Riders who school young or fussy horses need a dee ring bit that is quiet in the mouth yet clear in its aids. With slack reins the horse should be able to swallow, move the mouthpiece with its tongue and keep its jaw loose. When both reins are taken up, the mouthpiece must stiffen into a shallow forward curve that spreads the load over the tongue. It must not fold sharply and pinch the bars, the toothless part of the jaw. The rider must also be able to lift one side without moving the other.

The dees help to steer, and keep the bit from being pulled through the mouth. Nothing may pinch the lips. The bit should encourage salivation, withstand saliva, grass and daily rinsing, and have no sharp edges. It sells in the upper middle of the market: finish and safety come first, but cost still counts. We expect to sell 3,000 a year.

| Target or limit | Value |
|---|---|
| Mouth width between the cheeks (standard 5 in) | 127 ±2 mm |
| Thickness over tongue and bars | 11 mm at most |
| Forward room for the tongue, reins taken up | 10 mm or more |
| Closing fold from the relaxed shape before it stiffens | 20° or more in total |
| Turn of one side with the other held | 30° or more each way |
| Slots across the tongue, in any position | never under 2 mm |
| Dee height | 75 to 100 mm |
| Dee opening, for two 16 mm straps | 55 mm or more each way |
| Dee swing | 180° or more |
| Rein tension, back or sideways | 5 to 50 N; peaks of 150 N without lasting bend |
| Pull from dee to dee | 2 kN; may bend, nothing may part |
| Mass | 250 g at most |

---

## What the reins do to the mouthpiece

The hard case is both reins drawn back at 150 N. The pull arrives about 68 mm from the middle. If the tongue gives way and only the bars bear, some 20 mm from the middle, the mouthpiece bends with 150 N × 48 mm = 7.2 N m. If the load spreads along the whole mouth, it is 5.5 N m. I size for 7.2.

The second case is 2 kN from dee to dee, when nothing may part. The third is a rein led sideways, which tries to stretch the dee's bow.

## A bar that can also give

A solid curved bar is stiff enough, but it cannot yield, and lifting one side lifts the other. A single joint in the middle yields, but folds into a V under both reins. So I want two joints, with a stiff piece between them.

Loose barrels on the middle give the tongue something to roll. They could also be the couplers of a chain, with a ball in each end. But a 14 mm barrel has only 7 mm for each ball and its lever. With 2.5 mm taken by the lip, only 4.5 mm is left, and 7.2 N m over 4.5 mm is 1.6 kN on a thin wall. An 11 mm barrel, the thickest allowed, is no longer. The barrels would also bind under rein.

I therefore run one core through three barrels and put a joint in each arm, where there is length for a lever.

## A ball to turn on, a tail to stop it

A pinned joint would lock, but would not let one side turn alone. Each end of the core is instead a 7.6 mm ball in a 7.7 mm socket, with a 10.8 mm tapered tail behind it in a 6.2 mm bore. The ball turns freely. After about 10° of tilt the tail's rounded end meets the bore, and the joint is stiff. Relaxed, the joints are in line, so the two together fold by 20°. A 6.6 mm ball with a 15 mm tail in a 5.3 mm bore would stop at 5° a side, half of what is needed.

The tail bears about 9.6 mm behind the ball and the post stands 38 mm from it, so the tail presses with 150 × 38 / 9.6 ≈ 590 N and the ball with 440 N. The tail tapers from 6 to 2.5 mm, which keeps its bending stress below 400 MPa and lays its flank almost along the bore when it bears.

The necks between the barrels are 5 mm thick. Their section modulus is 12.3 mm³, so 7.2 N m gives 590 MPa, and at most about 860 MPa at the R1 roots, with a square shoulder's factor of 1.45. Annealed stainless would bend. The core is hard-drawn 301 stainless, with a yield of about 950 MPa, and must never be heated. A 4 mm neck would reach 1,150 MPa.

The arm's nose is closed cold over the ball to a 6.5 mm throat, an overlap of 0.55 mm a side. It only takes the pull.

## Barrels that carry no rein bending

Each barrel is 10.2 mm across and 14 mm long, and turns on a 7.6 mm journal with 0.2 mm of play. Its bore of 7.8 mm passes over the core's ball. Its rims are then rolled in behind the journal's shoulders, which keeps it in place with about 0.5 mm of float. Nominal gaps are 3.5 mm. The core takes the bending, so the barrels stay free under rein.

## The arms and the curve

Each arm leaves its post at 15° to the mouth's width, bends 15° on a 40 mm radius and runs straight for the joint. This sets the core 3.7 mm forward of the posts when relaxed, and 10.3 mm when locked. A bend of 36° on a 22 mm radius would change the mouth's width by 6.6 mm between fully back and locked, where 4 mm is allowed. The arm is 7.6 mm thick at the root and swells to 10 mm, which leaves 1.15 mm of wall beside the ball.

Where the tail presses, the arm is a 9.1 mm tube round the 6.2 mm bore. The moment there is 150 N × 29 mm = 4.4 N m, or about 75 MPa. Stainless 316 yields at about 205 MPa, so it will do, and it is ductile enough to close the nose.

For salivation, each arm has a copper strip set flush in its tongue side. Copper barrels would put soft metal on a hard journal, and plating would wear off.

## A dee hinged far from the lips

A short sleeve, say 20 mm tall, turning on the dee's straight side would put its moving ends 10 mm from the mouth line, at the corners of the lips. I make the straight side a 65 mm post, part of the arm. The dee's knuckles sit above and below it, so the seams are 32.5 mm away. They leave 0.25 mm of end play.

A 4.9 mm pin runs through the 5 mm bore and is welded into both knuckles. It closes the bow into a ring. At 2 kN it carries 1 kN in shear at each seam, or 53 MPa. The bow's legs pull 8.4 mm beyond the seams, which can add 8.4 N m, or about 730 MPa. The pin can therefore bend; whether it can part must be worked out, and if so it must be thicker.

The bow is 5 mm round, on a 41 mm radius with 28 mm legs. Taken as a plain ring under 150 N sideways, its crown carries 150 N × 41 mm / π = 2.0 N m, or 160 MPa. The pin holds the knuckles' distance, which lowers this.

## Making 3,000 a year

- **Dees and side pieces**, 6,000 of each: drop forged in 316, then machined and polished. Investment casting would also give the shapes, but forging avoids porosity in the parts that hold the horse. The dee's parting lies flat through the bow, and the side piece's follows the arm's curve. Round sections give their own draft. Ends and knuckle faces need stock for milling.
- **Barrels**: turned and drilled from 316 bar as plain sleeves.
- **Core**: turned from hard-drawn bar, each half in two lengths so that the tool works near the collet. Its 30° slopes and R1 roots suit an ordinary insert.
- **Inlays**: blanked from soft copper strip.
- **Pins**: sawn from drawn 316 wire.

No finished components are bought, only bar, billet, wire and strip.

## Order of assembly

1. Polish the pieces while their ends can be reached.
2. Coin an inlay into each arm and stake the pocket's rim over it.
3. Slide each dee over its post and push the pin through. Weld both ends with a shim in one seam, and polish them flush.
4. Slide the centre barrel onto the core and roll in its rims, then do the outer two.
5. Put each arm over its ball and close the nose in a split die that shuts on a stop.

All welding is finished before the core comes near.

## Check against the brief

| Target | Verdict |
|---|---|
| Mouth width | Met: 128 mm relaxed, 125.6 mm locked and 128.4 mm at the widest, plus or minus about half a millimetre of joint play |
| Thickness | Met: 10.2 mm |
| Tongue room | Met: 10.3 mm on the centre line when locked |
| Closing fold | Met only as drawn: 20° in total, 10° a side from the relaxed shape with the joints in line. A bore 0.1 mm tighter takes 0.3° off each, so tail and bore need limits that keep 10° |
| One side's turn | Met: no stop |
| Slots | Met: about 2.3 mm with all play and tilt taken up |
| Dee height | Met: 87.2 mm |
| Dee opening | Met: 77 × 61.7 mm |
| Dee swing | Met: about 347° for one dee, until its bow meets the centre barrel |
| 150 N peaks | Bending met by calculation: core, arms and bow stay below yield. Denting of the arms' bores by the tails isn't in the sums, and must be worked out before release |
| 2 kN pull | To be tested, once the pin's bending is worked out. Neck 102 MPa from tension alone, as the joints open far enough to bring the pull onto the core's axis; the arms' curve runs at most 2 mm off that line, which gives about 170 MPa beside the inlay; the lips are estimated to hold to about 3 kN |
| Mass | Met: about 27 cm³ at 8 g/cm³ is 205 to 215 g |
| No sharp edges | Missed: the knuckles' rims at the seams are drawn square, and need the posts' 0.3 mm chamfer |
| Cost | Not costed: dies, forging and finishing need quotes |

The fold is the main trade-off. At 10° a side a 15 mm tail's end would move 2.6 mm, which in a 5.3 mm bore leaves no room for a tail of useful thickness. The neck would also run into a 5.6 mm throat by about 0.1 mm. The ball, throat and tail bore are therefore larger, and the barrels take 10.2 of the 11 mm allowed. The tail is short, so it presses harder on the arm.

The mouth narrows by 2.4 mm as the joints close, so it is 128 mm wide when relaxed. The flat arms that keep it within 125 to 129 mm leave little more than the 10 mm of tongue room needed.

Other weak spots:
- The tongue room has 0.3 mm in hand, and the mouth's width about 0.1 mm with all play taken up, so each arm's curve must be gauged after forging.
- With slack reins the joints can also fold 10° back, which sets the core 3 mm behind the posts until the reins close them.
- Beyond about 165 N a rein the core's neck roots may start to yield, and beyond 240 N the core takes a clear set. In the 2 kN pull the bows bend early, and the arms' posts from an estimated 1.3 kN.
- The arm sockets are blind, so they can be soaked but not rinsed through. That the 301 tails withstand trapped saliva isn't shown: each socket needs a rinsing hole, which isn't in the model yet, and then a soak test.
- The joints are closed for good, so a worn one cannot be repaired.

design.py (build123d, millimetres) builds the pieces and their assembly, and ends with product, the parts list, where each made piece names the folder of its shop programs. Its other words: bodies: what moves as one, the first standing still; joins: how the copies of a body hold; joints: a tree, each at 0 in the pose drawn; holds_by: the pair that keeps a setting, or hand, or load; stops: copies that meet at the end of a range; order: each copy with the way it comes from, and how far; show: about six seconds of the product at work; stands: false if it is held, hung or bolted down; set: formed after fitting; yearly: how many are made in a year; spec: the ratings, loads, sizes and flows of such a product; turn: leaves its place by turning.

FILE: design.py
"""Dee ring bit with a jointed mullen mouthpiece: three barrels roll on a core whose ends swivel in the arms."""
from math import asin, cos, degrees, radians, sin, tan

from build123d import *


MOUTH = 128  # relaxed; a standard 5 in mouth is 127, and the joints narrow it as they close

# Dee
BOW_D = 5
BOW_R = 41  # centre line
BOW_LEG = 28  # hinge axis to the centre of the half circle
DEE_H = 87.2  # over the knuckles
FLARE_R = 5  # bow into knuckle
EDGE_R = 1  # knuckles and barrels

# Hinge
POST_D = 9.5
POST_L = 65
SEAM_CHAMFER = 0.3
END_PLAY = 0.25
BORE_D = 5  # reamed through post and knuckles
PIN_D = BORE_D - 0.1

# Arm
ROOT_D, TIP_D, NOSE_D = 7.6, 10, 9.1
CREST_L = 3  # the full diameter, back from the ball's centre
ROOT_FILLET = 3.5
NOSE_R = 0.6
ROOT_L = 9  # straight from the post's axis
BEND_R, BEND = 40, 15  # the mullen curve

# Barrels and core
BARREL_D, BARREL_L = 10.2, 14
GAP = 3.5
NECK_D, NECK_R = 5, 1
SOCKET_D, BARREL_BORE = 7.7, 7.8  # stock drills
BALL_D = SOCKET_D - 0.1  # the balls, and the journals under the barrels
JOURNAL_L = 11.8
CONE = 30  # lips, ball seats and the journals' shoulders
LIP_R = 0.2

# Joint in each arm: the ball is the pivot, and the tail behind it is the stop
SEAT = 1.1  # ball's centre back to the start of its conical seat
LIP, LIP_L = 2.5, 1.3  # ball's centre to the socket's mouth, and the length that is closed in
TAIL_L, TAIL_ROOT, TAIL_D = 10.8, 6, 2.5  # from the ball's centre, across it there, and across its end
TAIL_BORE, TAIL_BORE_L = 6.2, TAIL_L + 0.5
DRILL_POINT = 118
TILT = 10  # the tail's end meets its bore at this angle
FLEX = 0  # relaxed, the joints are in line

# Copper inlay on the tongue side of each arm's bend
POCKET_L, POCKET_W = 9, 3  # at the floor
POCKET_FLOOR = 2.5  # from the arm's axis
DOVETAIL = 10  # the pocket's walls lean in over the inlay

KNUCKLE_Z = (POST_L + END_PLAY) / 2
BARREL_PITCH = BARREL_L + GAP
BALL_X = BARREL_PITCH + BARREL_L / 2 + GAP + LIP
POST_X = (MOUTH + POST_D) / 2
ROOT_ANGLE = FLEX + BEND
BEND_SPAN = ROOT_L * cos(radians(ROOT_ANGLE)) + BEND_R * (sin(radians(ROOT_ANGLE)) - sin(radians(FLEX)))
TIP_L = (POST_X - BALL_X - BEND_SPAN) / cos(radians(FLEX))  # end of the bend to the ball's centre
SLOPE = tan(radians(CONE))

# Places on the side piece: its post stands on Z, and its arm sets out along X
TIP = Pos(ROOT_L, BEND_R) * Rot(Z=BEND) * Pos(TIP_L, -BEND_R)
POCKET = Pos(ROOT_L, BEND_R) * Rot(Z=BEND / 2) * Pos(0, POCKET_FLOOR - BEND_R) * Rot(X=-90)


def make_dee():
    """The hinge axis is Z. The upper knuckle and half the bow, then their mirror image."""
    with BuildPart() as dee:
        with Locations((0, 0, BOW_R)):
            Cylinder(POST_D / 2, 2 * (BOW_R - KNUCKLE_Z), rotation=(0, 0, 180))
        with BuildLine(Plane.XZ):
            Line((0, BOW_R), (BOW_LEG, BOW_R))
            RadiusArc((BOW_LEG, BOW_R), (BOW_LEG + BOW_R, 0), BOW_R)
        with BuildSketch(Plane.YZ), Locations((0, BOW_R)):
            Circle(BOW_D / 2)
        sweep()
        fillet(dee.edges().filter_by(GeomType.BSPLINE), FLARE_R)
        split(bisect_by=Plane.XY.offset(DEE_H / 2), keep=Keep.BOTTOM)
        fillet(dee.faces().sort_by(Axis.Z)[-1].edges(), EDGE_R)
        Hole(BORE_D / 2)
        mirror(about=Plane.XY)
    return dee.part


def make_tee():
    """The post, and the solid arm as far as the ball's centre."""
    with BuildPart() as tee:
        Cylinder(POST_D / 2, POST_L, rotation=(0, 0, 180))
        with BuildLine():
            Line((0, 0), (ROOT_L, 0))
            JernArc((ROOT_L, 0), (1, 0), BEND_R, BEND)
        with BuildSketch(Plane.YZ):
            Circle(ROOT_D / 2)
        sweep()
        fillet(tee.edges().filter_by(GeomType.BSPLINE), ROOT_FILLET)
        with BuildSketch(TIP):
            with BuildLine():
                swell = Spline((-TIP_L, ROOT_D / 2), (-CREST_L, TIP_D / 2), tangents=((1, 0), (1, 0)))
                Polyline(swell @ 1, (0, TIP_D / 2), (0, 0), (-TIP_L, 0), swell @ 0)
            make_face()
        revolve(axis=Axis.X.located(TIP))
    return tee.part


def make_pocket():
    """The room of an inlay, with its walls staked in."""
    with BuildPart() as pocket:
        with BuildSketch():
            SlotOverall(POCKET_L, POCKET_W)
        extrude(amount=ROOT_D / 2, taper=DOVETAIL)
    return pocket.part


def make_side_piece():
    """With its pocket staked and its nose closed over the ball, which it only retains. Turned over, it serves the other side."""
    socket, bore = SOCKET_D / 2, TAIL_BORE / 2
    with BuildPart() as side:
        add(make_tee())
        Hole(BORE_D / 2)
        chamfer(side.faces().filter_by(Plane.XY).edges(), SEAM_CHAMFER)
        with BuildSketch(TIP):  # the ball's seat and the tail's bore
            Polygon((0, 0), (0, socket), (-SEAT, socket), (-SEAT - (socket - bore) / SLOPE, bore), (-TAIL_BORE_L, bore),
                    (-TAIL_BORE_L - bore / tan(radians(DRILL_POINT / 2)), 0), align=None)
        revolve(axis=Axis.X.located(TIP), mode=Mode.SUBTRACT)
        with BuildSketch(TIP) as nose:
            with BuildLine():
                taper = TangentArc((0, TIP_D / 2), (LIP, NOSE_D / 2), tangent=(1, 0))
                Polyline(taper @ 1, (LIP, socket - LIP_L * SLOPE), (LIP - LIP_L, socket), (0, socket), taper @ 0)
            make_face()
            fillet(nose.vertices().group_by(Axis.X)[-1].sort_by(Axis.Y)[-1], NOSE_R)
            fillet(nose.vertices().sort_by(Axis.Y)[0], LIP_R)
        revolve(axis=Axis.X.located(TIP))
        add(POCKET * make_pocket(), mode=Mode.SUBTRACT)
    return side.part


def make_inlay():
    """As coined into its pocket, flush with the arm."""
    with BuildPart() as inlay:
        add(make_pocket())
        add(POCKET.inverse() * make_tee(), mode=Mode.INTERSECT)
    return inlay.part


def make_barrel():
    """A loose sleeve. Its rims are rolled in past the shoulders of its journal, which keeps the gaps open."""
    end, bore = BARREL_L / 2, BARREL_BORE / 2
    with BuildPart() as barrel:
        with BuildSketch() as wall:
            Polygon((0, bore), (end - EDGE_R, bore), (end, bore - EDGE_R * SLOPE), (end, BARREL_D / 2), (0, BARREL_D / 2), align=None)
            fillet(wall.vertices().group_by(Axis.X)[-1].sort_by(Axis.Y)[-1], EDGE_R)
            fillet(wall.vertices().sort_by(Axis.Y)[0], LIP_R)
            mirror(about=Plane.YZ)
        revolve(axis=Axis.X)
    return barrel.part


def core_section():
    """Half the core's section: three journals, and at each end a ball with a tapered tail. Only the necks show."""
    neck, end = NECK_D / 2, BALL_X + TAIL_L
    with BuildSketch() as section:
        Polygon((0, 0), (end, 0), (end, TAIL_D / 2), (BALL_X, TAIL_ROOT / 2), (BALL_X, neck), (0, neck), align=None)
        with Locations((BALL_X, 0)):
            Circle(BALL_D / 2)
        with Locations((0, 0), (BARREL_PITCH, 0)):
            Trapezoid(JOURNAL_L + BALL_D / SLOPE, BALL_D / 2, CONE, align=(Align.CENTER, Align.MIN))
        Rectangle(end, BALL_D, align=Align.MIN, mode=Mode.INTERSECT)
        fillet(section.vertices() - section.vertices().group_by(Axis.X)[0] - section.vertices().group_by(Axis.Y)[0], NECK_R)
        mirror(about=Plane.YZ)
    return section.sketch


def make_core():
    with BuildPart() as core:
        revolve(core_section(), axis=Axis.X)
    return core.part


def make_hinge_pin():
    """It runs through the post and ties the dee's two knuckles together."""
    with BuildPart() as pin:
        Cylinder(PIN_D / 2, DEE_H)
    return pin.part


# The two posts, the two side pieces on them, and the core between their balls
POSTS = [Pos(-POST_X, 0, DEE_H / 2) * Rot(Z=180), Pos(POST_X, 0, DEE_H / 2)]
SIDES = [POSTS[0] * Rot(Z=180 - ROOT_ANGLE), POSTS[1] * Rot(Y=180) * Rot(Z=-ROOT_ANGLE)]
BALLS = [side * TIP for side in SIDES]
DEPTH = -BALLS[0].position.Y
CORE = Pos(0, -DEPTH, DEE_H / 2)
BARRELS = [CORE * Pos(k * BARREL_PITCH, 0) for k in (-1, 0, 1)]

if __name__ == "__main__":
    dee, side, inlay = make_dee(), make_side_piece(), make_inlay()
    core, barrel, pin = make_core(), make_barrel(), make_hinge_pin()
    assembly = Compound(children=[
        CORE * core,  # Core-1
        *[place * barrel for place in BARRELS],  # Barrel
        *[place * side for place in SIDES],  # Side piece
        *[place * POCKET * inlay for place in SIDES],  # Inlay
        *[place * dee for place in POSTS],  # Dee
        *[place * pin for place in POSTS],  # Hinge pin
    ])

# Off the horse, a dee swings until its bow meets the centre barrel
SWING_FRONT = 180 - degrees(asin((DEPTH + (BARREL_D + BOW_D) / 2) / (BOW_LEG + BOW_R)))
SWING_BACK = 180 + degrees(asin((DEPTH - (BARREL_D + BOW_D) / 2) / (BOW_LEG + BOW_R)))
OPEN, CLOSED, ACROSS = -TILT - FLEX, TILT - FLEX, (TILT**2 - FLEX**2) ** 0.5
HANDS = [(1, "left", -1), (2, "right", 1)]  # copy, name, and the way out along X
ROLLERS = ["left barrel", "centre barrel", "right barrel"]
STAINLESS = {"material": "stainless steel 316", "finish": "polished stainless steel"}


def closed(angle):
    """Both ball joints close the curve by this angle."""
    return {f"{hand} ball.lean": -way * angle for _, hand, way in HANDS}


product = {
    "name": "Dee ring bit with triple barrel mullen mouthpiece",
    "yearly": 3000,
    "stands": False,
    "pieces": {
        "Dee": {"folder": "dee", **STAINLESS},
        "Side piece": {"folder": "side_piece", **STAINLESS, "set": True},
        "Barrel": {"folder": "barrel", **STAINLESS, "set": True},
        # hard-drawn 18/8 (1.4310), for the necks carry the locked mouthpiece's bending; it is never heated
        "Core": {"folder": "core", **STAINLESS, "material": "stainless spring steel 301"},
        "Inlay": {"folder": "inlay", "material": "copper", "finish": "copper", "set": True},
        "Hinge pin": {"folder": "hinge_pin", **STAINLESS},
    },
    "bodies": {
        "core": ["Core-1"],  # no piece is fixed, for the bit hangs in its bridle by both dees
        **{roller: [f"Barrel-{n}"] for n, roller in enumerate(ROLLERS, 1)},
        **{f"{hand} side": [f"Side piece-{n}", f"Inlay-{n}"] for n, hand, _ in HANDS},
        **{f"{hand} dee": [f"Dee-{n}", f"Hinge pin-{n}"] for n, hand, _ in HANDS},
    },
    "joins": [
        # the pocket's rim is staked over the copper, which is coined flush in the same die
        *[[f"Side piece-{n}", f"Inlay-{n}", "stake"] for n in (1, 2)],
        # each pin slips in, is TIG welded into both knuckles with a shim in one seam, and is polished flush
        *[[f"Hinge pin-{n}", f"Dee-{n}", "weld"] for n in (1, 2)],
    ],
    "joints": [
        *[{"name": f"{roller} roll", "type": "hinge", "on": "core", "moves": roller, "at": place.position, "axis": [1, 0, 0]}
          for roller, place in zip(ROLLERS, BARRELS)],
        *[{"name": f"{hand} ball", "type": "ball", "on": "core", "moves": f"{hand} side", "at": BALLS[n - 1].position,
           "axis": -Plane(BALLS[n - 1]).x_dir, "holds_by": "hand",
           "range": {"lean": sorted([-way * OPEN, -way * CLOSED]), "tilt": [-ACROSS, ACROSS], "turn": [-180, 180]}}
          for n, hand, way in HANDS],
        *[{"name": f"{hand} swing", "type": "hinge", "on": f"{hand} side", "moves": f"{hand} dee", "at": POSTS[n - 1].position,
           "axis": [0, 0, way], "range": [-SWING_FRONT, SWING_BACK], "holds_by": "hand"} for n, hand, way in HANDS],
    ],
    "stops": [
        *[{"joint": joint, "at": at, "between": [f"Side piece-{n}", "Core-1"]}
          for end in (OPEN, CLOSED) for n, (joint, at) in enumerate(closed(end).items(), 1)],
        *[{"joint": f"{hand} swing", "at": end, "between": [f"Dee-{n}", "Barrel-2"]}
          for n, hand, _ in HANDS for end in (-SWING_FRONT, SWING_BACK)],
    ],
    "order": [
        *[{"group": f"{hand} cheek", "steps": [
            {"put": [f"Side piece-{n}"]},
            {"put": [f"Inlay-{n}"], "from": Plane(SIDES[n - 1] * POCKET).z_dir, "travel": 10},
            {"put": [f"Dee-{n}"], "from": [way, 0, 0], "travel": 20},
            {"put": [f"Hinge pin-{n}"], "from": [0, 0, 1], "travel": 90}]} for n, hand, way in HANDS],
        {"put": ["Core-1"]},
        # each barrel slides on as a plain sleeve, and its rims are closed before the next goes on
        {"put": ["Barrel-2"], "from": [1, 0, 0], "travel": 55},
        {"put": ["Barrel-1"], "from": [-1, 0, 0], "travel": 40},
        {"put": ["Barrel-3"], "from": [1, 0, 0], "travel": 40},
        # each nose is closed over its ball in a split die that shuts on a stop
        *[{"put": [f"@{hand} cheek"], "from": [way, 0, 0], "travel": 25} for _, hand, way in HANDS],
    ],
    "show": [
        {"move": {"left swing": 90, "right swing": 90}, "seconds": 1.2},
        {"move": closed(CLOSED), "seconds": 0.6},
        {"move": {f"{roller} roll": 360 for roller in ROLLERS}, "seconds": 1},
        {"move": {"right ball.turn": 35}, "seconds": 0.8},
        {"move": {"right ball.turn": 0}, "seconds": 0.6},
        {"move": closed(OPEN), "seconds": 0.8},
        {"move": {**closed(0), "left swing": 0, "right swing": 0}, "seconds": 1},
    ],
    "spec": {
        "size": [280, None, 87],
        "grams": 210,
        "loads": [
            # peak tension of each rein, led sideways
            *[{"on": f"Dee-{n}", "newtons": 150, "way": [way, 0, 0],
               "at": (POSTS[n - 1] * Pos(BOW_LEG + BOW_R, 0)).position} for n, _, way in HANDS],
            *[{"on": f"Side piece-{n}", "newtons": 150, "way": [0, 1, 0], "at": POSTS[n - 1].position} for n in (1, 2)],
            # the breaking pull from dee to dee: bows and arms may bend, but nothing may part
            {"on": "Dee-2", "newtons": 2000, "way": [1, 0, 0], "at": (POSTS[1] * Pos(BOW_LEG + BOW_R, 0)).position},
        ],
    },
}
